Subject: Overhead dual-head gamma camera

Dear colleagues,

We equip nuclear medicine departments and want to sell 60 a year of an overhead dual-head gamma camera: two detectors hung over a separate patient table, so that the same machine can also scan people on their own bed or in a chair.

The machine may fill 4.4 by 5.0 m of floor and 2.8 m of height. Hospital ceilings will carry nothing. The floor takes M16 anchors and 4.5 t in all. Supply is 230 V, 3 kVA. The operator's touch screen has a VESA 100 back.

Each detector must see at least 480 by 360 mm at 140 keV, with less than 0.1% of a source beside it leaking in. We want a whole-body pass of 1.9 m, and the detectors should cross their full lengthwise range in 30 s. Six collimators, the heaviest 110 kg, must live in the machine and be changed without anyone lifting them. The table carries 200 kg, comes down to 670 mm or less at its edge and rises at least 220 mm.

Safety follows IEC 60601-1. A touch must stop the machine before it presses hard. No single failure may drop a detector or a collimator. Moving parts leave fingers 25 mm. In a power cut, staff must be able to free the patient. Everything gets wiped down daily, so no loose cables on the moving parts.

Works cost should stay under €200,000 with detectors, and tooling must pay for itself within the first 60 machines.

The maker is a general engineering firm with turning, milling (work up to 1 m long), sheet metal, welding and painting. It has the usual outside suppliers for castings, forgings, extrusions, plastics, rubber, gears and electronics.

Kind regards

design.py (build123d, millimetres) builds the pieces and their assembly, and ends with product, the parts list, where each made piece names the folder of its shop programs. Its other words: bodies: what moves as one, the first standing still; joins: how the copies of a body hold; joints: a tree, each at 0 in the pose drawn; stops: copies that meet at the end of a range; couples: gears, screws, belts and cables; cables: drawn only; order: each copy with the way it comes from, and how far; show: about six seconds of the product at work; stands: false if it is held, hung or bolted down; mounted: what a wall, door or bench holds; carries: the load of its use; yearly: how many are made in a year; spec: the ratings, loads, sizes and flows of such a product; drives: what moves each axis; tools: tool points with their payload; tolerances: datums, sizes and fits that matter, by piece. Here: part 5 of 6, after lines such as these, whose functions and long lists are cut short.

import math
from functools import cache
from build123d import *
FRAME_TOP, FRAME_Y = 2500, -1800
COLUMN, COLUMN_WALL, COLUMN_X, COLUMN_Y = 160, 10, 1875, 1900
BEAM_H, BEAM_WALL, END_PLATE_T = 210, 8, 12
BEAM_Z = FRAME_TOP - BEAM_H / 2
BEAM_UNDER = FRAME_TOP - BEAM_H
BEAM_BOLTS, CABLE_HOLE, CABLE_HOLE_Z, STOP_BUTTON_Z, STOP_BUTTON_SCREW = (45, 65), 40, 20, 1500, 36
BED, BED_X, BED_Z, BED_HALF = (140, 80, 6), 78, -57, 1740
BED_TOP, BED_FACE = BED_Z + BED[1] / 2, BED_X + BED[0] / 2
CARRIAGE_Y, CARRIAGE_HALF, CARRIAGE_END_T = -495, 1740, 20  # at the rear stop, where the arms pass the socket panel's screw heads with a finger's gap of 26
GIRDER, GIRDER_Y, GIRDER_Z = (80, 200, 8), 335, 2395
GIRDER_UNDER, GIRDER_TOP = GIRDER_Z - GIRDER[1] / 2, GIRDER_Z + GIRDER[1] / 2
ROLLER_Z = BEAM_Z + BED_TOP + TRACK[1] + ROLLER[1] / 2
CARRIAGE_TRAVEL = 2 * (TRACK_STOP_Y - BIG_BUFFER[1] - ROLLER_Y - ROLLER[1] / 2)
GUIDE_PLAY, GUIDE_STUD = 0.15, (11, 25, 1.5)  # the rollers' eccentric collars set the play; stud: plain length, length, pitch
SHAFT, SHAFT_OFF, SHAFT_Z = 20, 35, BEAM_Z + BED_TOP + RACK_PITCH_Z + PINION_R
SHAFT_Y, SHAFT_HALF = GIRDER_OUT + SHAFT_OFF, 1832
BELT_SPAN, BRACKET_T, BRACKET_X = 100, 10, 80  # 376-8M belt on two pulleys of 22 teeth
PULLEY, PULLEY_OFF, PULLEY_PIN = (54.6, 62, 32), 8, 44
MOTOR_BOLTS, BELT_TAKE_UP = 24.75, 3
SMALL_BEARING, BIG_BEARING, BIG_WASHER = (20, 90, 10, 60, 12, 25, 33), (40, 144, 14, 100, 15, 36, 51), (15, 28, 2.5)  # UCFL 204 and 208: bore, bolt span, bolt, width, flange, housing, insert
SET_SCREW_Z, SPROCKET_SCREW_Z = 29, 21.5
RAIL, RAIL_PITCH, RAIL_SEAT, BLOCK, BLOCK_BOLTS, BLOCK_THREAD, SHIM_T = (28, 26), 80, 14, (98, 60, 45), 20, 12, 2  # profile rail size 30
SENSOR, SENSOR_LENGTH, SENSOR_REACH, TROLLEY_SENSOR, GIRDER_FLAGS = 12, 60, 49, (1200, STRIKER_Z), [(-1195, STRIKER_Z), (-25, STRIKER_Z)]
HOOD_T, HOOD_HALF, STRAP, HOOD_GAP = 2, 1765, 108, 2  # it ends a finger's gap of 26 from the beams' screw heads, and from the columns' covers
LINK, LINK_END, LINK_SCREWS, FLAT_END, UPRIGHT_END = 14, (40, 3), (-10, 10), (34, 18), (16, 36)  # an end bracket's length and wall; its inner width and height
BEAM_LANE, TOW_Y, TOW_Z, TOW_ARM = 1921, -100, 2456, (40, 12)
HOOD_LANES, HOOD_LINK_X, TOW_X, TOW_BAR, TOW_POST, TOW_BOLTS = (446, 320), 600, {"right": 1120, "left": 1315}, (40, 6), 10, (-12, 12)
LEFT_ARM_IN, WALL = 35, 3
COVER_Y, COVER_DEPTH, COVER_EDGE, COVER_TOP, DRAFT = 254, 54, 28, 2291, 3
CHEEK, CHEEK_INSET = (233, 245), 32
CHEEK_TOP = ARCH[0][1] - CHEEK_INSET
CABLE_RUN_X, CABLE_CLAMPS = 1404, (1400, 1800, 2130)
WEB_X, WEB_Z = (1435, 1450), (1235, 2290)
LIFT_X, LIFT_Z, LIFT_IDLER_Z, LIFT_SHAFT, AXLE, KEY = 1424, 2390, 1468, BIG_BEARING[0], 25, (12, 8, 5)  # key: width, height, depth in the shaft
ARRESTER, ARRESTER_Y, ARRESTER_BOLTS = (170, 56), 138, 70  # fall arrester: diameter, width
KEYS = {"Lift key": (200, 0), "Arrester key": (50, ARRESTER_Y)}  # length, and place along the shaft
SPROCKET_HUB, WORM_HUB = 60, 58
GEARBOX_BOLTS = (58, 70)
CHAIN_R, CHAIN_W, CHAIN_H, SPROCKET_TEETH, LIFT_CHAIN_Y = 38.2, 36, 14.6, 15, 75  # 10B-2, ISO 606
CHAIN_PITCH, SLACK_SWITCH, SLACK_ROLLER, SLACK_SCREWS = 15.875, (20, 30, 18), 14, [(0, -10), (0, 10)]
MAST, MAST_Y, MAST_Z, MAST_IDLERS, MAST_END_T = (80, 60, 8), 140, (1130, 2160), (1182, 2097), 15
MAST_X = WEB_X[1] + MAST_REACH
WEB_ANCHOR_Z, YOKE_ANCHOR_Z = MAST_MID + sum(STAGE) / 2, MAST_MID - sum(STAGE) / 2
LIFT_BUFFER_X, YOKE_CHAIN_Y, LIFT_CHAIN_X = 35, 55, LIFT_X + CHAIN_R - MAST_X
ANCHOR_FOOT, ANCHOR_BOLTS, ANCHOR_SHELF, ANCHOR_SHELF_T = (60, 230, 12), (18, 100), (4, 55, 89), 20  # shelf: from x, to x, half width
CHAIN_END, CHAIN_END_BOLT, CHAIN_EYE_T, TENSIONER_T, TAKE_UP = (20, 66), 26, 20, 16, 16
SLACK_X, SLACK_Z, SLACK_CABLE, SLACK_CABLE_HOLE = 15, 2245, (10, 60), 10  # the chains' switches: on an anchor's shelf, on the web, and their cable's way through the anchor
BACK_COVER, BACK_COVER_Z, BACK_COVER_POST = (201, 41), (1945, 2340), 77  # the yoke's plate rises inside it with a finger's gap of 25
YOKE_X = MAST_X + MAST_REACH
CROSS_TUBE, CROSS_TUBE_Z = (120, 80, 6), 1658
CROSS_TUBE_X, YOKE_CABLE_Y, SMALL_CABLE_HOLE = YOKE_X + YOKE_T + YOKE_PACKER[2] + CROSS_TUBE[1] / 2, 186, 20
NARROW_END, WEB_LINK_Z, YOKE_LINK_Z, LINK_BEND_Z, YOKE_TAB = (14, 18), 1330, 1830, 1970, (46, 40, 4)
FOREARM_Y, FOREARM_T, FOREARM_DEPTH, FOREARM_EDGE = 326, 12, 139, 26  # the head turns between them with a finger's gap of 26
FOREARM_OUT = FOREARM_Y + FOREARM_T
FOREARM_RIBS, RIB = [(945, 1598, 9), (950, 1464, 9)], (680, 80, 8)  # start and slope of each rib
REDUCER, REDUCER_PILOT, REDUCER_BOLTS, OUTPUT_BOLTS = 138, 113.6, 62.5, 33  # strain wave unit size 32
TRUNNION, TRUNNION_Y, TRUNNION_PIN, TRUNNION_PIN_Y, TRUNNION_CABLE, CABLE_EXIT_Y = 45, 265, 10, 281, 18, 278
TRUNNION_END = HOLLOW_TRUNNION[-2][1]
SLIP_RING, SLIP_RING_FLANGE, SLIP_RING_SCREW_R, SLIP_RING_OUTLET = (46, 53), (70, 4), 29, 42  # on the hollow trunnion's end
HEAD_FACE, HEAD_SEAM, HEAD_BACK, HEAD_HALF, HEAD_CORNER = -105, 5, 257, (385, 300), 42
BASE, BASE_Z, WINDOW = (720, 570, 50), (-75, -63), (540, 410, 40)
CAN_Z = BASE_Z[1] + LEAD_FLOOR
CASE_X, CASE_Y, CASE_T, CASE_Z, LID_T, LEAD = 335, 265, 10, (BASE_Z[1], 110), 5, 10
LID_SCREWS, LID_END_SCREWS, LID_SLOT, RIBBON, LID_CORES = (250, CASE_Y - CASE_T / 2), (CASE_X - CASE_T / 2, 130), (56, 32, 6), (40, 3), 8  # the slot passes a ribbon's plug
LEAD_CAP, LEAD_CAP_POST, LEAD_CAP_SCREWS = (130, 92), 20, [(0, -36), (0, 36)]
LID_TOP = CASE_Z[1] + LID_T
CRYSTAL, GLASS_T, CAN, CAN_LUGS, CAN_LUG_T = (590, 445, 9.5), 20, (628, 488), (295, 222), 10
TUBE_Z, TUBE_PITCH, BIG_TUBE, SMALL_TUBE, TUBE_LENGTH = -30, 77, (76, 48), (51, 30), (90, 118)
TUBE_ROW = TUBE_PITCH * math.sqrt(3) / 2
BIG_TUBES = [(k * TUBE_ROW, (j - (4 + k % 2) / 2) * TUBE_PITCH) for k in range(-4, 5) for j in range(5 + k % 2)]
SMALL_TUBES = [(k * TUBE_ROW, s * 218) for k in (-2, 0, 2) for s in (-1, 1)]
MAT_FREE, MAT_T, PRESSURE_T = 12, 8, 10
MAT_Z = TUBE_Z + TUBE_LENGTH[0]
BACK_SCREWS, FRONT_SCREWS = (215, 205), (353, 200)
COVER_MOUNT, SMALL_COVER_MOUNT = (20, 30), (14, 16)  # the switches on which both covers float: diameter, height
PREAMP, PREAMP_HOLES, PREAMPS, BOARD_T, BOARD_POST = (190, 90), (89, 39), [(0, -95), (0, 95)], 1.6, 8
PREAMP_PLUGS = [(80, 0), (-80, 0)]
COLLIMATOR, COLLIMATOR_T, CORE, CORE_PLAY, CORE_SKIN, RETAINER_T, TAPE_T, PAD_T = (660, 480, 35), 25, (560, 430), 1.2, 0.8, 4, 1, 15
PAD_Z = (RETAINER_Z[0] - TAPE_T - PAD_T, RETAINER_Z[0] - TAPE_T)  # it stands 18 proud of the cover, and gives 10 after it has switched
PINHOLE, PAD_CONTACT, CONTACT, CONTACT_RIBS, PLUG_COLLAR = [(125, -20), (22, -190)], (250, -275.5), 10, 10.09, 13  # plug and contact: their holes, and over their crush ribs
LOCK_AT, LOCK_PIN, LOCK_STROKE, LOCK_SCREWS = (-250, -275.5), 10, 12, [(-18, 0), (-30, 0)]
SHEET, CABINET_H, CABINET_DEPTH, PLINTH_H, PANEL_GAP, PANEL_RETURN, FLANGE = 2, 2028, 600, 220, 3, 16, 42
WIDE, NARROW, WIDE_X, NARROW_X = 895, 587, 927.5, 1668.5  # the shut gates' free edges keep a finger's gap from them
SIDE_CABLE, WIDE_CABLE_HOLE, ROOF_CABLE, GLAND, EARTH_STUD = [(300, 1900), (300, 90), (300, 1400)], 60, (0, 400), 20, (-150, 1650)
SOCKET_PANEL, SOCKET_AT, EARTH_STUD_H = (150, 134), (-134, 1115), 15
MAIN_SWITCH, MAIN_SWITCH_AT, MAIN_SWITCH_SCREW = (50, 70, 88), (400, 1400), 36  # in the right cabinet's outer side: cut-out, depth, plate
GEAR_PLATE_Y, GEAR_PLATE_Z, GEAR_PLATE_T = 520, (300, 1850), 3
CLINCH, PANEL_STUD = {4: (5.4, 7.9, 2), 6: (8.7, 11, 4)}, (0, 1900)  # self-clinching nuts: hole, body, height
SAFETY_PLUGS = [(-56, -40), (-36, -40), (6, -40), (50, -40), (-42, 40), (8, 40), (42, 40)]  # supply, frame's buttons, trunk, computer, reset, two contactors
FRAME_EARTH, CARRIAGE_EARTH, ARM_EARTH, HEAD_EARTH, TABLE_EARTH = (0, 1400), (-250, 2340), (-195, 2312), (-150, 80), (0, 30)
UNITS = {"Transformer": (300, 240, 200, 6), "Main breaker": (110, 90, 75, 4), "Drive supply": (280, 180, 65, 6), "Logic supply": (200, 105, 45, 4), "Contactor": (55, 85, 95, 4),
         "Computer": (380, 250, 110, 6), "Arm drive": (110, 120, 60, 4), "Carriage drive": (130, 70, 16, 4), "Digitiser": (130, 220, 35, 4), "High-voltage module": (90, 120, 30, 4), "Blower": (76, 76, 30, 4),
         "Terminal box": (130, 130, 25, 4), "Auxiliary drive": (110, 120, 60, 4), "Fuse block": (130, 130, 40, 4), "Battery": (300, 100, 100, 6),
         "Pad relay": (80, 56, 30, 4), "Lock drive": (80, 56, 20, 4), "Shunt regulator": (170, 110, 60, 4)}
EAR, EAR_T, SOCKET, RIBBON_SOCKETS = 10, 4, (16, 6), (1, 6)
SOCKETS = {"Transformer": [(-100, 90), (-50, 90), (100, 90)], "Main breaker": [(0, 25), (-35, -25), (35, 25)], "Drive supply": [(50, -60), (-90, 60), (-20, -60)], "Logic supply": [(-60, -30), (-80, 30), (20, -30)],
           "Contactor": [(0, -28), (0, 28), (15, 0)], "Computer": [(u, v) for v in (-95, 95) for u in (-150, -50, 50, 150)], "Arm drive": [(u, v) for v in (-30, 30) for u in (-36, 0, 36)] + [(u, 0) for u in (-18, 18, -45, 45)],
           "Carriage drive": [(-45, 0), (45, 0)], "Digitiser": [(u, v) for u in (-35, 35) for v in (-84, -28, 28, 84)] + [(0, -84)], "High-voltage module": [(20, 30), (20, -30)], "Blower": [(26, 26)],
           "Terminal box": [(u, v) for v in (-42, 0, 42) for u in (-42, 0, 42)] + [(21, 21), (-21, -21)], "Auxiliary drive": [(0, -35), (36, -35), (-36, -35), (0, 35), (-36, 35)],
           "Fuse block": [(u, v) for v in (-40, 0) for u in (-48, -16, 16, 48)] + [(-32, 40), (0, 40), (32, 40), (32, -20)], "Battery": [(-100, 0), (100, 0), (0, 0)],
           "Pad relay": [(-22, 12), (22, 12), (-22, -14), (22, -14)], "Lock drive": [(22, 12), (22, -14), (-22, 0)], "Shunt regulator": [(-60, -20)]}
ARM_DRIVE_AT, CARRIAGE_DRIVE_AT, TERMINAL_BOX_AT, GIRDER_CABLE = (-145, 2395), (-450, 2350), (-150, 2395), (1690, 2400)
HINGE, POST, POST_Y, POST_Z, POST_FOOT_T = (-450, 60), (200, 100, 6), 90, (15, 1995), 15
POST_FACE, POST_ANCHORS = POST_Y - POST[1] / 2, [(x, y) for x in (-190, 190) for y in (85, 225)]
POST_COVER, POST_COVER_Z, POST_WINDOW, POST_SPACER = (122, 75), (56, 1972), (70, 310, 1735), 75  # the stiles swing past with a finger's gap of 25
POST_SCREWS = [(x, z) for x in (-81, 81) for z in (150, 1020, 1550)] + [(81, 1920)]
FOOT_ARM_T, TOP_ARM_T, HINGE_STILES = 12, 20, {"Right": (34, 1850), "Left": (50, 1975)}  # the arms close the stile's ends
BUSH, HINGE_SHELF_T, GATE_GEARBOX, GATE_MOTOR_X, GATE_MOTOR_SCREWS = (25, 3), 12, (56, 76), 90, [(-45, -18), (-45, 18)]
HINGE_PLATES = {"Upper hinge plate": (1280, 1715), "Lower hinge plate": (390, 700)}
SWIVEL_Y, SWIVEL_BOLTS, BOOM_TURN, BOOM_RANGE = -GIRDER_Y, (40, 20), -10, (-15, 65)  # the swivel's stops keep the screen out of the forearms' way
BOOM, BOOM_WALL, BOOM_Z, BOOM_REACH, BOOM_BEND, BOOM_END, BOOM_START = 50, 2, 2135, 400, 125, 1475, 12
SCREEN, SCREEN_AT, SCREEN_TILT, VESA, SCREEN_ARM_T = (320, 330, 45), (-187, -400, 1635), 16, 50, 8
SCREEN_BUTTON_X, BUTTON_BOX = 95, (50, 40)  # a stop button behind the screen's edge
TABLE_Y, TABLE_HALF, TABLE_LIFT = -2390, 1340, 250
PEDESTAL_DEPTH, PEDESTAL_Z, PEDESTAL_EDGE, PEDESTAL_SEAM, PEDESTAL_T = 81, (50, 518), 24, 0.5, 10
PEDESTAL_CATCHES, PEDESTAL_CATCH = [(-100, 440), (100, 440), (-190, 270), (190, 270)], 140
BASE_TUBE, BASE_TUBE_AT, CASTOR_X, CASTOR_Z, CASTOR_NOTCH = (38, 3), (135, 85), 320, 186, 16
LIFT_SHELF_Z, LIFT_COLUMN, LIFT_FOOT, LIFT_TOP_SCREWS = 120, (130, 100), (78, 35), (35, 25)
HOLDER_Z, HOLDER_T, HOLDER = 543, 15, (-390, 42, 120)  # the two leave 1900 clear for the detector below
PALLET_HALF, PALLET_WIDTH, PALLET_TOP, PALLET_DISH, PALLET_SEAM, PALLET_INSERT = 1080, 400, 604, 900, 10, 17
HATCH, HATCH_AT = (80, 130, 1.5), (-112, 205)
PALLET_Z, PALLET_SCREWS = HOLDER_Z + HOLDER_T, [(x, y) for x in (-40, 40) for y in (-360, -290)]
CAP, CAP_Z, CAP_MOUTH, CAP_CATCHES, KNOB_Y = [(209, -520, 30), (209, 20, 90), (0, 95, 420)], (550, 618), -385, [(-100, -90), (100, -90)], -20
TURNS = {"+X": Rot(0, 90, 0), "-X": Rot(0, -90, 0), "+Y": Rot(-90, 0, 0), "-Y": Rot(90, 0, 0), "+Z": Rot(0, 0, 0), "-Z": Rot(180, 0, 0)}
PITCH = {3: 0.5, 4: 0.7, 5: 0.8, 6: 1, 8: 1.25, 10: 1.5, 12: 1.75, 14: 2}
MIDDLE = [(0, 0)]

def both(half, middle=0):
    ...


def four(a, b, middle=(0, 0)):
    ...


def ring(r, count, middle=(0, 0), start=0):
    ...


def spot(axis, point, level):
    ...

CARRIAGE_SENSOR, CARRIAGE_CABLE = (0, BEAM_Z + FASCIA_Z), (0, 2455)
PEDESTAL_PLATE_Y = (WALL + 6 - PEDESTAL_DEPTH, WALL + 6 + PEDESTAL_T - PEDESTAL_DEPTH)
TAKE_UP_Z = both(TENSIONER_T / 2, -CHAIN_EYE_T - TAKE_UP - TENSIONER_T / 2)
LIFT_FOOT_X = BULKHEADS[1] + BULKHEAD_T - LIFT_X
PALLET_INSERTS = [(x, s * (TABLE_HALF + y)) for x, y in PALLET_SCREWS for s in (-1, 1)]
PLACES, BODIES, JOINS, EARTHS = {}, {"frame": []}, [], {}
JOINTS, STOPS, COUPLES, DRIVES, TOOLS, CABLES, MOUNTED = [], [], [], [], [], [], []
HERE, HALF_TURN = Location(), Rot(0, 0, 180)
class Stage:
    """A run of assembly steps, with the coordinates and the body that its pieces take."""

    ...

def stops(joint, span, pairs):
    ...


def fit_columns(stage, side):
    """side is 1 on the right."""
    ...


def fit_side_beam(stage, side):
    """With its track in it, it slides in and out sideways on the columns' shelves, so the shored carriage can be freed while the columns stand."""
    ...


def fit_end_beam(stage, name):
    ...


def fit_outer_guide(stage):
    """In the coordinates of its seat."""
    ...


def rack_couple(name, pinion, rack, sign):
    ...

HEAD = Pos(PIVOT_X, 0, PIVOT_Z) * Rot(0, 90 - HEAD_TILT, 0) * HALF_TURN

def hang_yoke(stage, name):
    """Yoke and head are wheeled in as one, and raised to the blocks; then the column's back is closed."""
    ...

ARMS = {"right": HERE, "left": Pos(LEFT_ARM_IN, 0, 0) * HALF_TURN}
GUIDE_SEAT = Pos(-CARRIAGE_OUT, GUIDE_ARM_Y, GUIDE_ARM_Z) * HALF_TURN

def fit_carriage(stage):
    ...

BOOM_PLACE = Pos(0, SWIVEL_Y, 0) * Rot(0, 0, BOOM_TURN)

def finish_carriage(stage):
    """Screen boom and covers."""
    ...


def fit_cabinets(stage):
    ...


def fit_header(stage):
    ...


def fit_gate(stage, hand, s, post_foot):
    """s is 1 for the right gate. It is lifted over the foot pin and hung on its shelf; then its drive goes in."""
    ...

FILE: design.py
def fit_exchanger(stage):
    post, hands = stage.bench("post"), {"Right": 1, "Left": -1}
    foot = post.put("Post foot")
    tube = post.put("Post", weld=foot)
    for hand, s in hands.items():
        top = HINGE_STILES[hand][1] - BUSH[1]
        shelf = post.put("Hinge shelf", [Pos(0, 0, top - HINGE_SHELF_T / 2) * Rot(0, 90 - 90 * s, 0)], "-Y", weld=tube)
        post.screws("Hinge bush", "+Z", top, MIDDLE, press=shelf, travel=30)
    post.screws("Pivot pin", "+Z", POST_FOOT_T, MIDDLE, press=foot)
    stage.mount(post, "+Y")
    MOUNTED.extend(foot)
    for hand, s in hands.items():
        fit_gate(stage, hand, s, foot[0])
    stage.screws("Post cover spacer", "-Y", POST_FACE, POST_SCREWS)
    stage.put("Post cover", [Pos(0, POST_FACE - POST_SPACER - SHEET, 0)], "-Y")
    stage.screws("Button screw M4x8", "-Y", POST_FACE - POST_SPACER - SHEET, POST_SCREWS)


PEDESTALS = [Rot(0, 0, a) * Pos(0, TABLE_HALF, 0) for a in (0, 180)]


def fit_table(stage):
    tubes = stage.put("Base tube", [Pos(x, 0, BASE_TUBE_AT[1]) for x in both(BASE_TUBE_AT[0])])
    ends = [stage.at(place) for place in PEDESTALS]
    for end in ends:
        plate = end.put("Pedestal plate", way="+Y", weld=tubes)
        end.put("Castor lug", [Pos(x, 0, CASTOR_Z) for x in both(CASTOR_X)], "+Y", weld=plate)
        end.put("Lift shelf", [Pos(0, 0, LIFT_SHELF_Z)], "+Y", weld=plate)
    ends[0].earth("table", "-Z", LIFT_SHELF_Z - PEDESTAL_T, TABLE_EARTH)
    for end in ends:
        end.unit([("Castor fork", None), ("Castor wheel", None)], [Pos(x, 0, CASTOR_Z) for x in both(CASTOR_X)], "-Z")
        (column,), (ram,) = end.unit([("Lifting column", None), ("Lifting ram", "pallet")], [Pos(0, 0, LIFT_SHELF_Z)], "+Z")
        end.screws("Cap screw M8x16", "+Z", LIFT_SHELF_Z + 8, four(*LIFT_FOOT))
        catches = end.screws("Short cover catch", "-Y", PEDESTAL_PLATE_Y[0], PEDESTAL_CATCHES[2:])
        cover = end.put("Pedestal inner cover", [TURNS["-Y"]], [(0, -120, 0), (0, 0, 200)], glue=catches)
        end.screws("Pedestal hatch", "-Y", -PEDESTAL_DEPTH, [HATCH_AT], glue=cover)
        catches = end.screws("Long cover catch", "+Y", PEDESTAL_PLATE_Y[1], PEDESTAL_CATCHES[:2])
        end.put("Pedestal outer cover", [HALF_TURN * TURNS["-Y"]], "+Y", glue=catches)
        top = end.at(body="pallet")
        top.put("Pallet holder", [Pos(0, 0, HOLDER_Z)])
        top.screws("Cap screw M8x25", "+Z", PALLET_Z, four(*LIFT_TOP_SCREWS))
    stage.put("Pallet", [Pos(0, 0, PALLET_Z)], body="pallet")
    for end in ends:
        top = end.at(body="pallet")
        top.screws("Cap screw M8x30", "-Z", HOLDER_Z, PALLET_SCREWS)
        catches = top.screws("Cap catch", "+Z", PALLET_Z, CAP_CATCHES)
        top.screws("Knob post", "+Z", PALLET_Z, [(0, KNOB_Y)])
        top.put("Pallet cap", [Pos(0, 0, CAP_Z[0])], glue=catches)
        top.screws("Cap knob", "+Z", CAP_Z[1], [(0, KNOB_Y)])
    stage.joint("table lift", "slide", "pallet", (0, -TABLE_HALF, HOLDER_Z), "+Z", (0, TABLE_LIFT))
    stops("table lift", (0, TABLE_LIFT), [(ram, column)] * 2)
    DRIVES.append({"joint": "table lift", "by": [column, ram], "rated": 6000, "peak": 9000, "speed": 15, "brake": True})


ROOM = Stage(HERE, "frame", [])
CARRIAGE = ROOM.at(Pos(0, CARRIAGE_Y, 0), "carriage")


def fit_all():
    fit_exchanger(ROOM.at(Pos(*HINGE, 0)))
    fit_columns(ROOM, -1)
    rack, buffers = fit_side_beam(ROOM, -1)
    carriage = CARRIAGE.bench("carriage")
    pinions, rollers = fit_carriage(carriage)
    finish_carriage(carriage)
    ROOM.mount(carriage, "+X")
    fit_outer_guide(CARRIAGE.at(GUIDE_SEAT))
    fit_columns(ROOM, 1)
    fit_side_beam(ROOM, 1)
    for end in (1, -1):
        fit_end_beam(ROOM.at(Pos(0, FRAME_Y + end * (COLUMN_Y - COLUMN / 2), BEAM_Z) * Rot(0, 0, 90 * end)), f"end beam {end}")
    ROOM.joint("carriage", "slide", "carriage", (0, CARRIAGE_Y, ROLLER_Z), "+Y", (-CARRIAGE_TRAVEL, 0))
    stops("carriage", (-CARRIAGE_TRAVEL, 0), [(rollers[3], buffers[0]), (rollers[2], buffers[1])])
    rack_couple("carriage", pinions[1], rack, 1)
    fit_header(ROOM)
    fit_cabinets(ROOM)
    for name, place in ARMS.items():
        hang_yoke(CARRIAGE.at(place, name + " yoke"), name)
    table = ROOM.bench("table", Pos(0, TABLE_Y, 0))
    fit_table(table)
    ROOM.mount(table, "-Y")


fit_all()


# ---- Cables. A run is a list of (body, point)
BEND, EARTH = 3.05, "#7fae2a rubber"  # a bend's radius, in diameters; the protective earth's colour
COVER_MOUNTS = {"Forearm cover mount": (COVER_MOUNT, FOREARM_DEPTH - FOREARM_T - WALL, 5, 8), "Back cover mount": (COVER_MOUNT, HEAD_BACK - WALL - LID_TOP, 4, 4),
                "Front cover mount": (SMALL_COVER_MOUNT, BASE_Z[0] - HEAD_FACE - WALL, 4, 8)}  # switch, length, thread, stud
BODY_OF = {name: body for body, names in BODIES.items() for name in names}


def cable(d, start, *runs, finish="black rubber"):
    """Its first and its last run both begin at their terminals."""
    rows, through = start + sum(runs[:-1], []) + runs[-1][::-1], []
    for k, (body, here) in enumerate(rows):
        ways = [(b - a).normalized() for (first, a), (second, b) in zip(rows[max(k - 1, 0):k + 1], rows[max(k - 1, 0) + 1:k + 2]) if first == second]
        cut = BEND * d * math.tan(math.radians(ways[0].get_angle(ways[-1])) / 2)
        for point, way in [(here - ways[0] * cut, ways[0]), (here + ways[-1] * cut, ways[-1])][:1 + (cut > 0.5)]:
            through.append([body, [round(v, 1) for v in point], [round(v, 3) for v in way]])
    CABLES.append({"d": d, "finish": finish, "through": through})


def part(piece, k=0):
    return Stage(PLACES[piece][k], BODY_OF[f"{piece}-{k + 1}"], [])


def plug(piece, socket, out, k=0):
    """From a unit's socket, straight out to that height over its base."""
    u, v = SOCKETS[piece][socket]
    return part(piece, k).run((u, v, UNITS[piece][2] + SOCKET[1]), (u, v, out))


def pad(piece, at, out, k=0):
    return part(piece, k).run((*at, BOARD_T), (*at, out - BOARD_POST))


def tail(piece, level, out, k=0):
    return part(piece, k).run((0, 0, level), (0, 0, level + out))


def onward(run, *legs):
    """The run goes on from its end; each leg names the coordinates that change."""
    for leg in legs:
        body, last = run[-1]
        run = run + [(body, Vector(*(leg.get(axis, v) for axis, v in zip("xyz", last))))]
    return run


def earth(name, out):
    return tail("Earth stud", EARTH_STUD_H, out, EARTHS[name])


def to_column(start, step, z):
    """Through the partitions to the right rear column; step sets the cables side by side."""
    return onward(start, dict(z=SIDE_CABLE[0][1] + step), dict(x=1250, y=SIDE_CABLE[0][0] + step), dict(x=1650 + step), dict(z=z))


def trunk(start, step):
    """Up that column into the side beam."""
    return onward(to_column(start, step, STOP_BUTTON_Z + step), dict(y=FRAME_Y + COLUMN_Y + step), dict(x=COLUMN_X + step), dict(z=BEAM_Z + CABLE_HOLE_Z + step))


def wire_cabinet():
    x, y = WIDE_X + ROOF_CABLE[0], ROOF_CABLE[1]
    cable(10, ROOM.run((x, y, CABINET_H + 80)), plug("Main breaker", 0, GEAR_PLATE_Y - y))
    cable(4, plug("Main breaker", 2, 100), earth("cabinet", 85), finish=EARTH)
    for k, out in enumerate((65, 45)):
        cable(4, onward(earth("cabinet", out), dict(z=PANEL_STUD[1])), tail("Panel earth stud", 12, 110, k), finish=EARTH)
    cable(4, earth("cabinet", 105), plug("Fuse block", 7, 120), finish=EARTH)
    cable(4, to_column(earth("cabinet", 230), 15, FRAME_EARTH[1]), earth("frame", 60), finish=EARTH)
    for d, out, a, b in ((10, 245, ("Transformer", 1), ("Drive supply", 0)), (8, 245, ("Transformer", 2), ("Logic supply", 0)),
                         (12, 145, ("Drive supply", 1), ("Contactor", 0)), (10, 145, ("Drive supply", 2), ("Battery", 0)), (8, 140, ("Logic supply", 2), ("Battery", 1)),
                         (8, 270, ("Logic supply", 1), ("Fuse block", 3)), (6, 150, ("Fuse block", 2), ("Computer", 4)), (4, 165, ("Fuse block", 6), ("Computer", 5)), (8, 110, ("Fuse block", 0), ("Auxiliary drive", 0))):
        cable(d, plug(*a, out), plug(*b, out))
    for d, unit, (u, v), terminal in ((10, ("Main breaker", 1), (8, 10), (12, 10)), (10, ("Transformer", 0), (-17, 0), (-12, 10)), (5, ("Battery", 2), (6, -14), (0, -14))):
        way = onward(plug(*unit, GEAR_PLATE_Y - SIDE_CABLE[2][0] - u), dict(z=SIDE_CABLE[2][1] + v), dict(x=1560))
        cable(d, way, part("Main switch").run(*((*terminal, -MAIN_SWITCH[1] - out) for out in (0, 120))))
    cable(12, plug("Contactor", 1, 160), plug("Contactor", 0, 160, 1))
    cable(12, plug("Contactor", 1, 285, 1), plug("Fuse block", 1, 285))
    cable(8, plug("Fuse block", 11, 135), plug("Shunt regulator", 0, 135))
    supply, loop, moving, status, reset, *coils = SAFETY_PLUGS
    cable(6, plug("Fuse block", 4, 180), pad("Safety board", supply, 180))
    cable(6, plug("Fuse block", 5, 192), pad("Safety board", moving, 192))
    cable(4, plug("Computer", 2, 135), pad("Safety board", status, 135))
    for k, coil in enumerate(coils):
        cable(5, plug("Contactor", 2, 120 + 8 * k, k), pad("Safety board", coil, 120 + 8 * k))
    cable(5, onward(pad("Safety board", reset, 235), dict(z=SIDE_CABLE[0][1] + 14), dict(x=NARROW_X + SOCKET_AT[0] + 35)), part("Socket box").run((35, 0, -45), (35, 0, -285)))

    column_y, hole_z = FRAME_Y - COLUMN_Y, BEAM_Z + CABLE_HOLE_Z
    way = onward(trunk(pad("Safety board", loop, 205), 10), dict(y=-25), dict(z=BEAM_Z + BED_TOP - BED[1] + BED[2] + 3.5), dict(y=column_y + 125), dict(z=hole_z))  # inside the track bed
    button = lambda k, u, depth: part("Stop button", k).run((u, 0, -45), (u, 0, -depth))
    cable(6, onward(way, dict(y=column_y + 10)), button(1, 10, 70))
    cable(6, onward(button(1, -8, 80), dict(z=hole_z), dict(x=1700), dict(x=1500, z=BEAM_UNDER + BEAM_WALL + 3.5), dict(x=-1500), dict(x=-1700, z=hole_z), dict(x=-COLUMN_X)), button(0, 0, 80))

    side_y, high, low = SIDE_CABLE[0][0], SIDE_CABLE[0][1], SIDE_CABLE[1][1]
    cable(5, onward(plug("Computer", 7, 235), dict(z=high - 14), dict(x=NARROW_X + SOCKET_AT[0])), tail("Socket box", -45, -240))
    cable(4, plug("Computer", 0, 150), plug("Auxiliary drive", 1, 150))
    for k, side in enumerate((1, -1)):
        motor = part("Gate gearmotor", k).run(*((GATE_MOTOR_X, 0, -GATE_GEARBOX[0] - z) for z in (120, 155)))
        fixed = onward(plug("Auxiliary drive", 3 + k, GEAR_PLATE_Y - side_y + 8 * side), dict(z=high + 8 * side), dict(x=HINGE[0] + 115 * side), dict(z=motor[1][1].Z), dict(y=HINGE[1] + 70))
        cable(6, fixed, motor)
    floor = [(200, 120), (-120, 120), (-120, -30), (170, -50), (345, -195), (405, -330), (380, -505), (295, -640), (115, -880), (115, TABLE_Y + TABLE_HALF)]
    socket = lambda k, side, out: part("Lifting column", k).run((side * LIFT_COLUMN[0] / 2, 0, 50), (side * out, 0, 50))
    cable(8, onward(plug("Auxiliary drive", 2, GEAR_PLATE_Y - side_y), dict(z=low), dict(x=400), dict(x=330, z=4), *(dict(x=u, y=v) for u, v in floor)), socket(0, 1, 115), finish="#55565a rubber")
    cable(6, onward(socket(0, -1, BASE_TUBE_AT[0]), dict(z=BASE_TUBE_AT[1]), dict(y=TABLE_Y - TABLE_HALF)), socket(1, 1, BASE_TUBE_AT[0]))
    cable(4, onward(earth("table", 15), dict(x=115)), part("Lifting column").run(*((x, TABLE_EARTH[1], 50) for x in (LIFT_COLUMN[0] / 2, 115))), finish=EARTH)


def energy_chain(piece, fixed, moving, ways, high):
    """Drawn as one line, as thick as its links, from the mouth of one end bracket to that of the other"""
    mouth = lambda k, way: part(piece, k).run(*((way * x, 0, high) for x in (0, LINK_END[0] / 2 + 5)))
    cable(LINK, mouth(fixed, ways[0]), mouth(moving, ways[1]), finish="black plastic")


def wire_carriage():
    low, high, z = BEAM_Z + BED_TOP + LINK_END[1] + 5, TOW_Z + TOW_ARM[1] + LINK_END[1] + 5, CARRIAGE_CABLE[1]
    for d, start, step, lane, socket, out in ((7, 8, -9, -11, 9, 60), (7, 9, -3, -3, 8, 72), (9, 10, 3.5, 8, 7, 95)):
        y, x = 1.5 * step + 3, BEAM_LANE + lane
        fixed = onward(trunk(plug("Fuse block", start, 220 - step), step), dict(y=-8), dict(x=x, y=-70), dict(y=-110), dict(y=-300, z=low), dict(y=FRAME_Y - 25))
        cable(d, fixed, CARRIAGE.run((x, TOW_Y - 25, high), (x, y, high), (1830, y, z), (CARRIAGE_HALF - out, y, z)), plug("Terminal box", socket, out))
    energy_chain("Flat link end", 1, 0, (1, -1), LINK_END[1] + LINK / 2)
    cable(4, plug("Terminal box", 10, 45), earth("carriage", 30), finish=EARTH)
    x, z = GIRDER_CABLE
    cable(4, plug("Terminal box", 6, 50), CARRIAGE.run(*((u, v, z + 3.5) for u, v in ((x, -250), (x, -GIRDER_Y), (-x, -GIRDER_Y), (-x, -250)))), tail("Proximity switch", SENSOR_LENGTH, 39))
    cable(8, plug("Terminal box", 3, 62), CARRIAGE.run((x - 12, 100, 2353), (x, 220, z), (x, 418, z), (x - 45, 425, 2350)), plug("Carriage drive", 0, 52))
    cable(8, plug("Carriage drive", 1, 52), CARRIAGE.run((260, SHAFT_Y, SHAFT_Z - BELT_SPAN)), tail("Axis gearmotor", -215, -40))
    boom, knee = CARRIAGE.at(BOOM_PLACE, "boom"), BOOM_BEND * (1 - math.tan(math.pi / 8))
    tube = boom.run((0, 0, BOOM_Z + 25), (0, 0, BOOM_Z), (0, knee - BOOM_REACH, BOOM_Z), (0, -BOOM_REACH, BOOM_Z - knee), (0, -BOOM_REACH, BOOM_END - 45), (-30, -BOOM_REACH, BOOM_END - 70))
    inlet = part("Screen").run((95, -22, -SCREEN[1] / 2), (95, -22, -SCREEN[1] / 2 - 45), (120, -22, -SCREEN[1] / 2 - 70))
    cable(6, plug("Terminal box", 0, 50), CARRIAGE.run((x, -250, z - 2), (x, -GIRDER_Y, z - 2), (0, SWIVEL_Y, z - 2), (0, SWIVEL_Y, BOOM_Z + 80)), tube, inlet, finish="#e4e3dc rubber")
    back = lambda *points: part("Screen").run(*((SCREEN_BUTTON_X + 15, y, z) for y, z in points))
    cable(4, back((SCREEN_ARM_T + 20, -BUTTON_BOX[0] / 2)), back((0, -100), (SCREEN_ARM_T + 20, -100)), finish="#e4e3dc rubber")


def wire_arm(name, k):
    """Flat loops run in the energy chain on the carriage's covers; upright ones in the two that stand beside the middle segment."""
    column, yoke, fixed_x = CARRIAGE.at(ARMS[name], name + " column"), CARRIAGE.at(ARMS[name], name + " yoke"), HOOD_LINK_X * (1 - 2 * k)
    back, front = (CARRIAGE_Y + y for y in HOOD_LANES)
    tow = CHEEK_TOP + TOW_POST + TOW_BAR[1]
    energy_chain("Upright link end", k, 2 + k, (1, -1), UPRIGHT_END[1] / 2)

    def flat_loop(socket, out, entry, up):
        fixed = onward(plug("Terminal box", socket, out), dict(z=GIRDER_TOP + HOOD_T + up), dict(y=back + 22 * k), *[dict(x=fixed_x + 140), dict(x=fixed_x + 60, y=back)] * k, dict(x=fixed_x - 25))
        return fixed + onward([(column.body, Vector(column.point(TOW_X[name], 0, 0)[0] - 25, front, tow + up))], dict(x=column.point(entry, 0, 0)[0]))

    mast, lane = CARRIAGE.at(ARMS[name], name + " mast"), FOREARM_OUT + RIB[1] / 2
    web_x, yoke_x = WEB_X[1] + LINK_END[1] + LINK / 2, YOKE_X - YOKE_TAB[2] - LINK_END[1] - LINK / 2

    def standing(y):
        """From the web's end bracket over the bend to the yoke's; one leg gains what the other loses."""
        r, mouth = (yoke_x - web_x) / 2, LINK_END[0] / 2 + 5
        bend = [(u, y, v) for u, v in ring(r / math.cos(math.radians(15)), 12, (web_x + r, LINK_BEND_Z), 15)[5::-1]]
        return (column.run((web_x, y, WEB_LINK_Z), (web_x, y, WEB_LINK_Z + mouth)) + mast.run((web_x, y, LINK_BEND_Z - 5), *bend, (yoke_x, y, LINK_BEND_Z - 5))
                + yoke.run((yoke_x, y, YOKE_LINK_Z + mouth), (yoke_x, y, YOKE_LINK_Z)))

    def upright_loop(s):
        y, x, under = s * YOKE_CABLE_Y, CROSS_TUBE_X, WEB_Z[0] - 20
        fixed = column.run((CABLE_RUN_X, y, 2200), (CABLE_RUN_X, y, under), (web_x, y, under))
        return fixed + standing(y) + yoke.run((yoke_x, y, CROSS_TUBE_Z), (x, y, CROSS_TUBE_Z), (x, s * lane, CROSS_TUBE_Z), (1600, s * lane, 1605), (1300, s * lane, 1560))

    for y in both(YOKE_CABLE_Y):
        links = standing(y)
        cable(LINK, links[:-2], links[:-3:-1], finish="black plastic")  # the energy chain, drawn as one line
    cable(12, flat_loop(1 + 3 * k, 100 - 14 * k, 1205, 9.5), column.run((1205, -175, tow + 9.5)), plug("Arm drive", 2, 113, k))
    cable(7, plug("Arm drive", 1, 170, k), column.run((1050, -200, 2329)), tail("Axis gearmotor", -215, -40, k + 1))
    cable(9, plug("Arm drive", 4, 260, k), part("Lift gearmotor", k).run((-319, 0, 0), (-366, 0, 0)))
    cable(4, plug("Arm drive", 5, 85, k), column.run((1233, -115, 2465), (TROLLEY_SENSOR[0], 150, 2465)), tail("Proximity switch", SENSOR_LENGTH, 75, 1 + 3 * k))
    cable(4, plug("Arm drive", 0, 85, k), column.run((1233, -175, 2170), (1350, MAST_Y, 2170)), tail("Proximity switch", SENSOR_LENGTH, 41, 2 + 3 * k))
    cable(4, plug("Arm drive", 6, 93, k), column.run((1225, -145, 2190), (1350, MAST_Y, 2190)), tail("Proximity switch", SENSOR_LENGTH, 41, 3 + 3 * k))
    cable(4, plug("Arm drive", 7, 80, k), earth(name + " arm", 65), finish=EARTH)
    motor = part("Pivot gearmotor", k)
    cable(8, plug("Arm drive", 3, 103, k), column.run((1215, -115, 2200)), upright_loop(1), motor.run((200, 0, 34), (245, 0, 34)))

    wire_guards(column, yoke, k)

    # The head's lead ends on the slip ring's stator, and begins again on its rotor: nothing twists.
    stator = lambda y, z, out: part("Slip ring stator", k).run((math.sqrt((SLIP_RING[0] / 2) ** 2 - y ** 2), y, z), (out, y, z))
    cable(9, flat_loop(2 + 3 * k, 73 - 11 * k, 1232, 20.5), column.run((1232, -212, tow + 20.5), (1232, -212, 2200)), upright_loop(-1), stator(0, SLIP_RING_OUTLET, 90))
    button = onward(tail("Stop button", -45, -14, 2 + k), dict(y=yoke.point(0, 10 - lane, 0)[1])) + yoke.run((1600, 10 - lane, 1612), (1300, 10 - lane, 1567))
    cable(4, button, stator(0, SLIP_RING_OUTLET - 14, 110))
    cable(4, mount_lead("Forearm cover mount", 4 * k, 0, -1, 30), stator(10, SLIP_RING_OUTLET - 14, 70))
    head, beside = CARRIAGE.at(ARMS[name] * HEAD, name + " head"), CABLE_EXIT_Y - 1
    trunnion = head.run((0, TRUNNION_Y + TRUNNION_END - 5, 0), (0, beside, 0), (0, beside, 75), (130, beside, 75), (130, beside, LID_TOP + 18), (160, 190, LID_TOP + 75))
    cable(9, trunnion, plug("Digitiser", 7, 75, k))
    cable(4, earth(name + " head", 14), head.run((CASE_X + 29, HEAD_EARTH[0], LID_TOP + 10), (300, -110, LID_TOP + 56)), plug("Digitiser", 8, 56, k), finish=EARTH)
    wire_head(head, k)
    wire_tubes(head)
    wire_head_guards(head, k)


def mount_lead(piece, k, u, v, out):
    """From the side of a cover mount's switch that looks toward (u, v), so far from its axis."""
    d, height = COVER_MOUNTS[piece][0]
    return part(piece, k).run(*((u * r, v * r, height / 2) for r in (d / 2, out)))


def wire_guards(column, yoke, k):
    """The switches of the chains and the fall arrester, and those of both forearms' covers."""
    side = lambda n, s, out: part("Slack-chain switch", 4 * k + n).run(*((-3, s * y, SLACK_SWITCH[2] / 2) for y in (SLACK_SWITCH[1] / 2, out)))
    for n in (0, 2):
        cable(4, side(n, 1, 25), side(n + 1, -1, 25))
    cable(4, plug("Arm drive", 8, 90, k), column.run((1228, -130, SLACK_Z - 3), (1360, -130, SLACK_Z - 3)), side(0, -1, 55))
    cable(4, side(1, 1, ARRESTER_Y - 16 - LIFT_CHAIN_Y), part("Fall arrester", k).run(*((-45, -16, -ARRESTER_BOLTS - out) for out in (12, 78))))
    (y, up), anchor = SLACK_CABLE, column.at(Pos(MAST_X, 0, WEB_ANCHOR_Z) * HALF_TURN)
    through = anchor.run((118, y, up), (75, y, up), (40, -y, up), (12, -y, up), (12, -YOKE_CHAIN_Y - 30, up))
    cable(4, plug("Arm drive", 9, 125, k), column.run((1193, -130, 2230), (1300, -y, 2150), (MAST_X - 118, -y, 2150)), through, side(2, -1, 30))
    mount = lambda n, u, out=40: mount_lead("Forearm cover mount", 4 * k + n, u, 0, out)
    across = [(1560, 1665), (CROSS_TUBE_X - 13, CROSS_TUBE_Z + 14)]
    lane = FOREARM_OUT + COVER_MOUNT[1] / 2
    cable(4, mount(0, 1), mount(1, -1))
    cable(4, mount(1, 1), yoke.run(*((x, -lane, z) for x, z in across), *((x, lane, z) for x, z in across[::-1])), mount(3, 1))
    cable(4, mount(2, 1, 25), yoke.run((965, lane, 1586), (1200, lane, 1620)), mount(3, -1))


def wire_tubes(head):
    """The high voltage loops from divider to divider: from the middle tube, two strings of 27 wind out along the rows."""
    tubes = {at: size[1] / 2 for places, size in ((BIG_TUBES, BIG_TUBE), (SMALL_TUBES, SMALL_TUBE)) for at in places}
    z = MAT_Z + MAT_T + PRESSURE_T + 2
    for s in (-1, 1):
        rows = [sorted((at for at in tubes if round(s * at[0] / TUBE_ROW) == row), key=lambda at: s * at[1] * (-1) ** row) for row in range(5)]
        string = rows[0][len(rows[0]) // 2:] + sum(rows[1:], [])
        for a, b in zip(string, string[1:]):
            way = (Vector(b) - Vector(a)).normalized()
            ends = (Vector(*a, z) + way * tubes[a], Vector(*b, z) - way * tubes[b])
            cable(3, [], head.run(*ends[::-1]), finish="#c0281e rubber")

def wire_head_guards(head, k):
    """The lock's drive, the pad's relay, and the eight switches of the covers."""
    (x, y), low = PAD_CONTACT, LID_TOP + COVER_MOUNT[1] / 2
    cable(4, plug("Digitiser", 4, 72, k), plug("Lock drive", 0, 72, k))
    cable(4, plug("Digitiser", 5, 62, k), plug("Pad relay", 1, 62, k))
    cable(3, plug("Lock drive", 1, 48, k), plug("Pad relay", 2, 48, k))
    cable(4, plug("Lock drive", 2, 45, k), head.run((-180, -240, LID_TOP + 45), (-180, y, LID_TOP + 10), (-180, y, -44)), head.run((LOCK_AT[0] + 10, LOCK_AT[1], -44), (LOCK_AT[0] + 40, LOCK_AT[1], -44)))
    cable(3, plug("Pad relay", 3, 48, k), head.run((x + 25, -240, LID_TOP + 48), (x + 25, y, LID_TOP + 10), (x + 25, y, 0), (x, y, -25)), head.run((x, y, BASE_Z[1] + 6), (x, y, -40)))
    back = lambda n, u, v, out: mount_lead("Back cover mount", 4 * k + n, u, v, out)
    cable(3, plug("Pad relay", 0, 56, k), head.run((165, -192, LID_TOP + 56), (165, -BACK_SCREWS[1], low)), back(2, -1, 0, 25))
    for a, b, v in ((2, 0, -1), (1, 3, 1)):
        cable(3, back(a, 0, v, 45), back(b, 0, v, 45))
    cable(3, back(0, 0, 1, 20), head.run((-300, -185, low), (-300, 185, low)), back(1, 0, -1, 20))
    for n, (u, v) in enumerate(four(1, 1)):
        wall, edge, y, z = u * (CASE_X + 10), u * (BASE[0] / 2 + 4), v * (FRONT_SCREWS[1] + 32), BASE_Z[0] - SMALL_COVER_MOUNT[1] / 2
        front = head.run(*((u * FRONT_SCREWS[0], v * (FRONT_SCREWS[1] + out), z) for out in (SMALL_COVER_MOUNT[0] / 2, 14)))
        cable(3, back(n, u, 0, 30), head.run((wall, y, low), (wall, y, -20), (edge, y, -45), (edge, y, z)), front)


def wire_head(head, k):
    """The ribbons have their thickness as d."""
    cable(5, plug("Digitiser", 2, 70, k), plug("High-voltage module", 0, 70, k))
    under = lambda x, y, high, low: head.run((x, y, LID_TOP + high), (x, y, LID_TOP + low), (0, y, LID_TOP + low))
    cable(4, plug("High-voltage module", 1, 55, k), under(-125, 0, 55, 15), head.run((0, 0, TUBE_Z + TUBE_LENGTH[1]), (0, 0, LID_TOP)), finish="#c0281e rubber")
    for n, s in enumerate((-1, 1)):
        board, z = 2 * k + n, TUBE_Z + TUBE_LENGTH[1] + 1.5
        cable(3, plug("Digitiser", 3 * n, 60, k), plug("Blower", 0, 60, board))
        cable(3, plug("Digitiser", RIBBON_SOCKETS[n], 52, k), pad("Preamplifier board", PREAMP_PLUGS[0], 52, board), finish="#8c8f8e rubber")
        rows = [(s * row * TUBE_ROW, s * end * (-1) ** row * SMALL_TUBES[1][1], z) for row in range(5) for end in (-1, 1)][1:-1]
        last = head.run((4 * s * TUBE_ROW, 2 * s * TUBE_PITCH, z), rows[-1])
        cable(3, pad("Preamplifier board", PREAMP_PLUGS[1], 35, board), under(-95, LID_CORES * s, 35, 12), head.run((0, LID_CORES * s, z), *rows[:-1]), last, finish="#8c8f8e rubber")


def wire_pads():
    for k in range(len(PLACES["Pad plug"])):
        tab, (x, y), z = part("Collimator frame", k), PAD_CONTACT, sum(PAD_Z) / 2
        cable(3, tab.run((x, y, -COLLIMATOR_T), (x, y, z)), tab.run((x, -COLLIMATOR[1] / 2, z), (x, y + 15, z)))


wire_cabinet()
wire_carriage()
wire_pads()
for number, arm in enumerate(ARMS):
    wire_arm(arm, number)
STEEL, MILD, SHEET_STEEL, SHAFT_STEEL, ALUMINIUM = "structural steel S355", "mild steel S235", "steel DC01", "steel C45", "aluminium 5052-H32"
WHITE, GREY, BLACK, PLATED, DARK, SHELL = "#e4e3dc paint", "#8c8f8e paint", "#121314 paint", "zinc steel", "blackened steel", "#ecebe5 plastic"
MADE = {
    (MILD, WHITE): ["Column", "Column foot", "Column cap", "Knee", "Beam shelf", "Side beam", "End beam", "Beam end plate", "Girder", "Carriage end", "Guide block", "Guide seat", "Tow arm", "Keeper", "Drive bracket", "Bearing bracket", "Traverse lug",
                    "Cheek", "Column web", "Trolley end", "Gearbox wall", "Liner bar", "Mast", "Mast end", "Cross tube", "Yoke packer", "Yoke tab", "Forearm plate", "Forearm rib", "Stop lug",
                    "Right hinge stile", "Left hinge stile", "Outer stile", "Gate rail", "Gate top rail", "Gate waist", "Gate top arm", "Gate foot arm", *HINGE_PLATES, "Boom", "Screen arm", "Pallet holder"],
    (MILD, BLACK): ["Track bed", "Track stop", "Post", "Post foot", "Hinge shelf", "Carrier", "Twin carrier", "Collimator frame", "Core retainer"],
    (MILD, GREY): ["Pedestal plate", "Castor lug", "Lift shelf", "Base tube"],
    (MILD, PLATED): ["Roller washer", "Guide arm", "Tow bar", "Head base", "Head side", "Head end", "Head hub", "Pin block", "Head lid", "Carrier post", "Latch post", "Axle spacer"],
    (STEEL, WHITE): ["Stub axle", "Yoke plate", "Lift anchor", "Chain anchor", "Anchor shelf", "Anchor foot", "Axle lug"],
    ("wear steel 450 HB", "steel"): ["Track"],
    (SHAFT_STEEL, "steel"): ["Carriage shaft", "Carriage shaft end"],
    (SHAFT_STEEL, DARK): ["Traverse shaft", "Traverse shaft end", "Column axle", "Pinion", "Drive trunnion", "Hollow trunnion", "Bearing housing", "Pivot pin", "Hinge shaft"],
    ("alloy steel 42CrMo4", DARK): ["Mast axle", "Lift shaft"],
    (SHEET_STEEL, WHITE): ["Cabinet side", "Switch side", "Cabinet partition", "Wide panel", "Narrow panel", "Socket panel", "Long plinth", "Wide plinth", "Narrow plinth", "Wide floor", "Narrow floor", "Wide roof", "Narrow roof",
                           "Gear plate", "Header", "Header end", "Post cover"],
    (ALUMINIUM, WHITE): ["Carriage cover", "Cover strap", "Arch liner", "Mast cover", "Column back cover", "Trolley lid", "Gate fascia", "Fascia trim", "Pedestal hatch"],
    (ALUMINIUM, "aluminium"): ["Pressure plate"],
    ("aluminium 6063-T6", WHITE): ["Beam fascia"],
    ("ABS V0", SHELL): ["Column cover A", "Column cover B", "Forearm cover A", "Forearm cover B", "Head back cover", "Head front cover", "Pedestal inner cover", "Pedestal outer cover", "Pallet cap"],
    ("foam", "black foam"): ["Tube mat"],
    ("FR4", "green"): ["Preamplifier board", "Safety board"],
}


def tapped(axis, points, d, mouth, floor, male=False, pitch=None):
    return [{"male": male, "d": d, "pitch": pitch or PITCH[d], "from": spot(axis, point, mouth), "to": spot(axis, point, floor)} for point in points]


def bought(name, finish, material, grams=None, threads=None):
    return {"bought": name, "finish": finish, "material": material, **({"grams": grams} if grams else {}), **({"threads": threads} if threads else {})}


def stud(d, length):
    return tapped("Z", MIDDLE, d, 0, -length, True)


def set_screw_hole(inside, outside, z=SET_SCREW_Z):
    return tapped("Y", [(0, z)], 5, outside, inside)


# The long spacers and catches are no stock lengths: their supplier cuts them to order
SPACERS = {"Board post": (3, BOARD_POST, 4), "Pressure post": (6, MAT_Z + MAT_T - CAN_Z - CAN_LUG_T, 22),
           "Knob post": (4, CAP_Z[1] - WALL - PALLET_Z, 8), "Earth stud": (6, EARTH_STUD_H, 8), "Column cover post": (4, BACK_COVER_POST, 8),
           "Post cover spacer": (4, POST_SPACER, 6), "Lead cap post": (4, LEAD_CAP_POST, 4), "Tow post": (5, TOW_POST, 8)}
CATCHES = {"Short cover catch": COVER_Y - WALL - CHEEK[1], "Long cover catch": PEDESTAL_CATCH, "Forearm cover catch": FOREARM_DEPTH - FOREARM_T - WALL, "Cap catch": CAP_Z[1] - WALL - PALLET_Z}
GROMMETS = {"Cable bush": (SMALL_CABLE_HOLE, 12, 10), "Wide cable bush": (CABLE_HOLE, 36, 22), "Blanking plug": (CABLE_HOLE, 0, 11), "Partition grommet": (WIDE_CABLE_HOLE, 52, 5),
            "Boom grommet": (BOOM - 2 * BOOM_WALL, 6, 12), "Hub bush": (TRUNNION_CABLE, 14, 10)}
SCREW_NORMS = {"Cap": "ISO4762", "Button": "ISO7380", "Countersunk": "ISO10642", "Set": "ISO4026", "Hexagon": "ISO4017"}
BLOCK_THREADS = tapped("Z", four(BLOCK_BOLTS, BLOCK_BOLTS), 8, BLOCK[2], BLOCK[2] - BLOCK_THREAD)
CROSS_GUIDE, LIFT_GUIDE = "profile rail size 30 x 3380 with four blocks", "profile rail size 30 x 1020 with two blocks"
AXIS_MOTOR = "servo gearmotor 48 V 400 W, planetary gearbox 64:1, 44 N m, brake 1.3 N m, absolute encoder"
LIFT_MOTOR = "servo gearmotor 48 V 750 W, helical worm gearbox 300:1, 420 N m, brake 3 N m, absolute encoder"
PIVOT_SERVO = "servo gearmotor 48 V 200 W, bevel gearbox 10:1, 5.5 N m, brake 0.7 N m, absolute encoder"
PIVOT_GEAR = "strain wave reducer size 32, 100:1, with cross roller bearing and input shaft"
GATE_MOTOR = "DC motor 24 V 60 W with worm gearbox, 40 N m, slip clutch 80 N m, with potentiometer and end switches"
LOCK_MOTOR = "linear actuator 24 V 5 W, 50 N, stroke 12, with potentiometer and a switch that closes when it is withdrawn"
FALL_ARRESTER = "centrifugal fall arrester for hoist shafts, bore 40 with keyway, 800 N m, trips at 12 rpm, damped, with switch 24 V"
SLIP_RING_UNIT = "flanged slip ring, 24 ways, 24 V 5 A, with Ethernet pairs and protective earth"
# Chains are an odd number of links long, between the pins of their eyes and tensioners. The yoke's upper runs carry the head, and set its height.
EYE_Z, TENSIONER_Z, WRAP = -CHAIN_EYE_T / 2, sum(TAKE_UP_Z) / 2, SPROCKET_TEETH / 2
SHELVES_Z = WEB_ANCHOR_Z + YOKE_ANCHOR_Z - ANCHOR_SHELF_T
UPPER_LINKS = round((2 * MAST_IDLERS[1] - SHELVES_Z - 2 * EYE_Z) / CHAIN_PITCH + WRAP)
LOWER_LINKS = round((SHELVES_Z + 2 * TENSIONER_Z - 2 * MAST_IDLERS[0]) / CHAIN_PITCH + WRAP)
LIFT_LINKS = round((2 * (LIFT_Z - LIFT_IDLER_Z) - EYE_Z + TENSIONER_Z) / CHAIN_PITCH + 2 * WRAP)
TABLE_MOTOR = "lifting column, linear actuator 24 V 100 W, 3000 N, stroke 250, with encoder"
IDLER = "idler sprocket 10B-2, 15 teeth, with ball bearings, bore "
CRYSTAL_UNIT = "sealed NaI(Tl) crystal 590 x 445 x 9.5 with glass light guide"
BOUGHT = {
    **{name: {"bought": f"{SCREW_NORMS[name.split()[0]]} {name.split(',')[0].split()[-1]}", **({} if name.startswith(("Cap", "Set", "Hexagon")) else {"finish": WHITE})} for name in PLACES if " screw M" in name},
    **{name: bought(f"hexagon spacer M{d} x {length}, male and female", PLATED, "steel", None, stud(d, tail) + tapped("Z", MIDDLE, d, length, length - min(3 * d, length - 1.5))) for name, (d, length, tail) in SPACERS.items()},
    **{name: bought(f"ball stud catch M5 x {length} with bonding pad", PLATED, "steel", None, stud(5, 8)) for name, length in CATCHES.items()},
    **{name: bought(f"sprung cover mount M{d} x {length} with two break contacts 24 V, trips at 1.5, gives 8", PLATED, "steel", None, stud(d, tail) + tapped("Z", MIDDLE * (d == 4), d, length, length - 3 * d))
       for name, (_, length, d, tail) in COVER_MOUNTS.items()},
    "Cross pin": bought("hardened dowel pin 6 x 36, ISO 8734", "steel", "steel"), "Stop pin": bought("hardened dowel pin 16 x 60, ISO 8734", "steel", "steel"),
    "Trunnion pin": bought("hardened pull dowel pin 10 x 20, ISO 8735", "steel", "steel"), "Collimator pin": bought("hardened locating pin 8 m6 x 32 with a collar and a tapered nose", "steel", "steel"),
    "Gate stop pin": bought("hardened dowel pin 12 x 50, ISO 8734", "steel", "steel"),
    "Carrier bush": bought("flanged polyurethane bush 8 x 16 x 26, 80 Shore A", "black rubber", "rubber PU"), "Carrier sleeve": bought("flanged spacer sleeve 5.5 x 8 x 14 for rubber bushes", PLATED, "steel"),
    "Pallet": bought("radiolucent imaging pallet 2160 x 400, aramid skins on a foam core, M8 inserts, for 200 kg", "#e8cb84 paint", "aramid fibre laminate", 7500, tapped("Z", PALLET_INSERTS, 8, 0, PALLET_INSERT)),
    "Clinch nut M4": {"bought": "CLINCH M4"}, "Clinch nut M6": {"bought": "CLINCH M6"}, "Panel earth stud": {"bought": "STUD M6x12"},
    "Switch nut": {"bought": "ISO4035 M12x1"}, "Guide roller nut": {"bought": "ISO4035 M12x1.5"}, "Nut M8": {"bought": "ISO4032 M8"}, "Thin nut M8": {"bought": "ISO4035 M8"},
    "Block shim": bought("laminated shim 70 x 60 x 2, peeled to fit", "steel", "steel"),
    "Coupling half": bought("half of a two-piece clamp coupling, bore 20, 42 x 65, 150 N m", DARK, "steel"),
    "Buffer": bought("rubber buffer 15 x 21 with M5 stud", "black rubber", "rubber", 8, stud(5, 10)),
    "Track buffer": bought("rubber buffer 40 x 30 with M8 stud", "black rubber", "rubber", 60, stud(8, 10)),
    "Trolley buffer": bought("polyurethane buffer 40 x 50 with M8 stud, 80 Shore A", "black rubber", "rubber PU", 90, stud(8, 10)),
    "Proximity switch": bought("inductive proximity switch M12 x 60, 24 V, range 4", "nickel", "brass", 30, tapped("Z", MIDDLE, SENSOR, SENSOR_LENGTH, 0, True, 1)),
    "Stop button": bought("emergency stop button, two break contacts, 24 V 3 A", "#c0281e plastic", "PA6", 90),
    "Boxed stop button": bought("emergency stop button in a box, two break contacts, 24 V 3 A", "#c0281e plastic", "PA6", 120),
    "Track roller": bought("yoke track roller bearing NUTR40, 40 x 80 x 32", "steel", "steel", 830),
    "Cam follower": bought("cam follower bearing KR32 with hexagon socket", "steel", "steel", 100, tapped("Z", MIDDLE, 12, GUIDE_STUD[0] + 1, GUIDE_STUD[1], True, GUIDE_STUD[2])),
    "Guide roller": bought("eccentric cam follower bearing KRE32", "steel", "steel", 110, tapped("Z", MIDDLE, 12, 11.5, 25, True, 1.5)),
    "Rack": bought("rack, module 3, 29 x 29 x 3470", "steel", "steel"),  # sold in lengths of 2000, which are butted
    "Cross rail": bought(CROSS_GUIDE, DARK, "steel"), "Cross block": bought(CROSS_GUIDE, "steel", "steel", 900, BLOCK_THREADS),
    "Lift rail": bought(LIFT_GUIDE, "steel", "steel"), "Lift block": bought(LIFT_GUIDE, "steel", "steel", 900, BLOCK_THREADS),
    "Shaft bearing housing": bought("flange bearing unit UCFL204", "#3c5a78 paint", "cast iron", 320), "Shaft bearing insert": bought("flange bearing unit UCFL204", "steel", "steel", 160, set_screw_hole(SHAFT / 2, SHAFT / 2 + 6)),
    "Lift bearing housing": bought("flange bearing unit UCFL208", "#3c5a78 paint", "cast iron", 1200), "Washer M14": {"bought": "ISO7089 M14"},
    "Lift bearing insert": bought("flange bearing unit UCFL208", "steel", "steel", 400, set_screw_hole(LIFT_SHAFT / 2, LIFT_SHAFT / 2 + 6, BIG_BEARING[6] - 4)),
    "Axis gearmotor": bought(AXIS_MOTOR, BLACK, "aluminium", 2700, tapped("Z", four(MOTOR_BOLTS, MOTOR_BOLTS), 5, 0, -14)), "Axis gearmotor shaft": bought(AXIS_MOTOR, "steel", "steel", 200),
    "Motor pulley": bought("toothed pulley 22-8M-30, bore 16 with keyway", "steel", "steel", None, set_screw_hole(-8, -18, PULLEY_PIN)), "Shaft pulley": bought("toothed pulley 22-8M-30, bore 20", "steel", "steel"),
    "Axis belt": bought("toothed belt 376-8M-30, 8 mm pitch", "black rubber", "rubber"),
    "Lift gearmotor": bought(LIFT_MOTOR, "#3c5a78 paint", "aluminium", 14000, tapped("X", four(*GEARBOX_BOLTS), 10, LIFT_FOOT_X, LIFT_FOOT_X + 22)),
    "Lift worm wheel": bought(LIFT_MOTOR, "bronze", "bronze", 3500), **{name: bought(f"parallel key DIN 6885 A 12 x 8 x {length}", "steel", "steel") for name, (length, _) in KEYS.items()},
    "Fall arrester": bought(FALL_ARRESTER, GREY, "ductile iron", 4500, tapped("X", [(0, z) for z in both(ARRESTER_BOLTS)], 10, LIFT_FOOT_X, LIFT_FOOT_X + 22)), "Fall arrester hub": bought(FALL_ARRESTER, "steel", "steel", 2000),
    "Slack-chain switch": bought("position switch with a sprung roller lever, break contact 24 V", GREY, "zinc", 70),
    "Slip ring rotor": bought(SLIP_RING_UNIT, "aluminium", "aluminium", 140), "Slip ring stator": bought(SLIP_RING_UNIT, "aluminium", "aluminium", 160),
    "Drive sprocket": bought("sprocket 10B-2, 15 teeth, bore 40 with keyway", DARK, "steel", None, set_screw_hole(-LIFT_SHAFT / 2, -SPROCKET_HUB / 2, SPROCKET_SCREW_Z)),
    "Idler sprocket": bought(f"{IDLER}{AXLE}", DARK, "steel"), "Idler bearing": bought(f"{IDLER}{AXLE}", "steel", "steel"),
    "Return sprocket": bought(f"{IDLER}{SHAFT}", DARK, "steel"), "Return bearing": bought(f"{IDLER}{SHAFT}", "steel", "steel"),
    "Lift chain": bought(f"roller chain 10B-2, {LIFT_LINKS} links, 44.5 kN, matched in pairs", DARK, "steel", 3700),
    "Yoke chain": bought(f"roller chain 10B-2, upper run {UPPER_LINKS} links, lower run {LOWER_LINKS} links, 44.5 kN, matched in pairs", DARK, "steel", 3600),
    "Chain eye": bought("end block for roller chain 10B-2, with its pin, tapped M8, 44.5 kN", DARK, "steel", None, tapped("Z", [(0, y) for y in both(CHAIN_END_BOLT)], 8, 0, -CHAIN_EYE_T)),
    "Chain tensioner": bought("end block for roller chain 10B-2, with its pin", DARK, "steel"),
    "Lift buffer": bought("polyurethane buffer 40 x 30 with a steel cap and M8 stud, 10 kN", "black rubber", "rubber", 90, stud(8, 10)),
    **{name: bought("steel-filled epoxy resin for guideway seats", "#45484a plastic", "epoxy", grams) for name, grams in (("Cross rail bed", 500), ("Lift rail bed", 100))},
    "Reducer housing": bought(PIVOT_GEAR, "steel", "steel", 2300), "Reducer output": bought(PIVOT_GEAR, "steel", "steel", 1200, tapped("Z", ring(OUTPUT_BOLTS, 6), 8, 2, 18)), "Wave generator": bought(PIVOT_GEAR, "steel", "steel", 600),
    "Pivot gearmotor": bought(PIVOT_SERVO, BLACK, "aluminium", 2900), "Pivot gearmotor shaft": bought(PIVOT_SERVO, "steel", "steel", 150),
    "Pivot pulley": bought("toothed pulley 32-5M-15, bore 16 with keyway", "aluminium", "aluminium", None, set_screw_hole(-8, -18)), "Pivot belt": bought("toothed belt 560-5M-15, 5 mm pitch", "black rubber", "rubber"),
    "Pivot bearing outer ring": bought("ball bearing 6209-2RS, 45 x 85 x 19", "steel", "steel", 280), "Pivot bearing inner ring": bought("ball bearing 6209-2RS, 45 x 85 x 19", "steel", "steel", 140),
    "Crystal can": bought(CRYSTAL_UNIT, "aluminium", "aluminium"), "Crystal": bought(CRYSTAL_UNIT, "#f4f0d8 plastic", "glass", 9000), "Light guide": bought(CRYSTAL_UNIT, "clear", "glass"),
    "Photomultiplier 76": bought("photomultiplier tube 76 mm, 1000 V, with looped-through divider and mu-metal sleeve", "nickel", "glass", 280),
    "Photomultiplier 51": bought("photomultiplier tube 51 mm, 1000 V, with looped-through divider and mu-metal sleeve", "nickel", "glass", 160),
    "Lead side": bought("lead shielding sheet 8 mm, cut to 648 x 158", GREY, "lead", 9290), "Lead end": bought("lead shielding sheet 8 mm, cut to 493 x 158", GREY, "lead", 7070),
    "Lead floor": bought("lead shielding sheet 3 mm, cut to a frame 648 x 508 and dressed down 12 inside", GREY, "lead", 4640), "Can washer": bought("thick washer DIN 7349 6.4 x 17 x 3", PLATED, "steel"),
    "Lead lid": bought("lead shielding sheet 10 mm, cut to 646 x 506", GREY, "lead", 36870), "Lead cap": bought("lead shielding sheet 10 mm, cut to 130 x 92", GREY, "lead", 1350),
    "Light seal": bought("self-adhesive light-tight foam strip 8 x 3", "black foam", "foam"),
    "Collimator core": bought("lead collimator core 560 x 430 x 25, parallel holes", BLACK, "lead", 16000), "Pinhole core": bought("lead pinhole collimator cone on a plate 560 x 430", BLACK, "lead", 65000),
    "Collision pad": bought("pressure-sensitive collision pad 660 x 480, 24 V, with end resistor 8k2, overtravel 10", "#8f8e86 plastic", "foam", 900), "Pad tape": bought("double-sided foam tape 1 mm", "black foam", "foam"),
    "Pinhole pad": bought("pressure-sensitive collision pad 660 x 480 with a cone, 24 V, with end resistor 8k2, overtravel 10", "#8f8e86 plastic", "foam", 1100),
    "Pad plug": bought("press-in contact plug 10 x 25 with a countersunk collar, two poles, 24 V", "black plastic", "PBT-GF30"),
    "Pad contact": bought("press-in spring contact, two poles, 24 V 2 A, open without its plug", "black plastic", "PBT-GF30"),
    "Pad relay": bought("safety relay 24 V for pressure-sensitive pads with 8k2, category 3, two force-guided outputs, two muting inputs", "#d8d8d4 plastic", "PC", 180),
    "Lock drive": bought("H-bridge DC motor drive 24 V 2 A, with potentiometer input and current limit", "#45484a paint", "aluminium", 110),
    "Safety catch": bought("spring bolt 10 with a release plunger, 5 kN", "steel", "steel"),
    "Lock motor": bought(LOCK_MOTOR, BLACK, "aluminium", 90), "Lock pin": bought(LOCK_MOTOR, "steel", "steel", 50),
    "Transformer": bought("isolation transformer 230 V 3 kVA", GREY, "steel", 32000), "Main breaker": bought("circuit breaker 230 V 16 A with earth terminal", "#d8d8d4 plastic", "PA6", 500),
    "Main switch": bought("lockable rotary main switch 230 V 25 A, two poles and an auxiliary contact", "#c0281e plastic", "PA6", 250),
    "Drive supply": bought("power supply 48 V 2400 W", "aluminium", "aluminium", 3500), "Logic supply": bought("power supply 24 V 480 W", "aluminium", "aluminium", 1200),
    "Contactor": bought("contactor 48 V 65 A with mirror contact, coil 24 V", "#45484a plastic", "PA6", 900), "Computer": bought("motion and acquisition computer 24 V 90 W", GREY, "steel", 6000),
    "Arm drive": bought("three-axis servo drive 48 V, 40 A peak an axis, with brake outputs", "#45484a paint", "aluminium", 900),
    "Auxiliary drive": bought("four-channel DC motor drive, 48 V in, 24 V 10 A out, with fuses", "#45484a paint", "aluminium", 600),
    "Carriage drive": bought("servo drive 48 V, 30 A peak, with brake output", "#45484a paint", "aluminium", 250),
    "Digitiser": bought("56-channel digitiser 24 V 25 W", "aluminium", "aluminium", 900), "High-voltage module": bought("high-voltage module 24 V to 1000 V, 20 W", "aluminium", "aluminium", 450),
    "Blower": bought("fan 24 V 4 W, 76 x 30", "black plastic", "PBT-GF30", 90), "Socket box": bought("recessed socket box for hand controller and ECG, with reset button and three-pole hold-to-run release key, 24 V", "#b9b8b0 plastic", "ABS", 400),
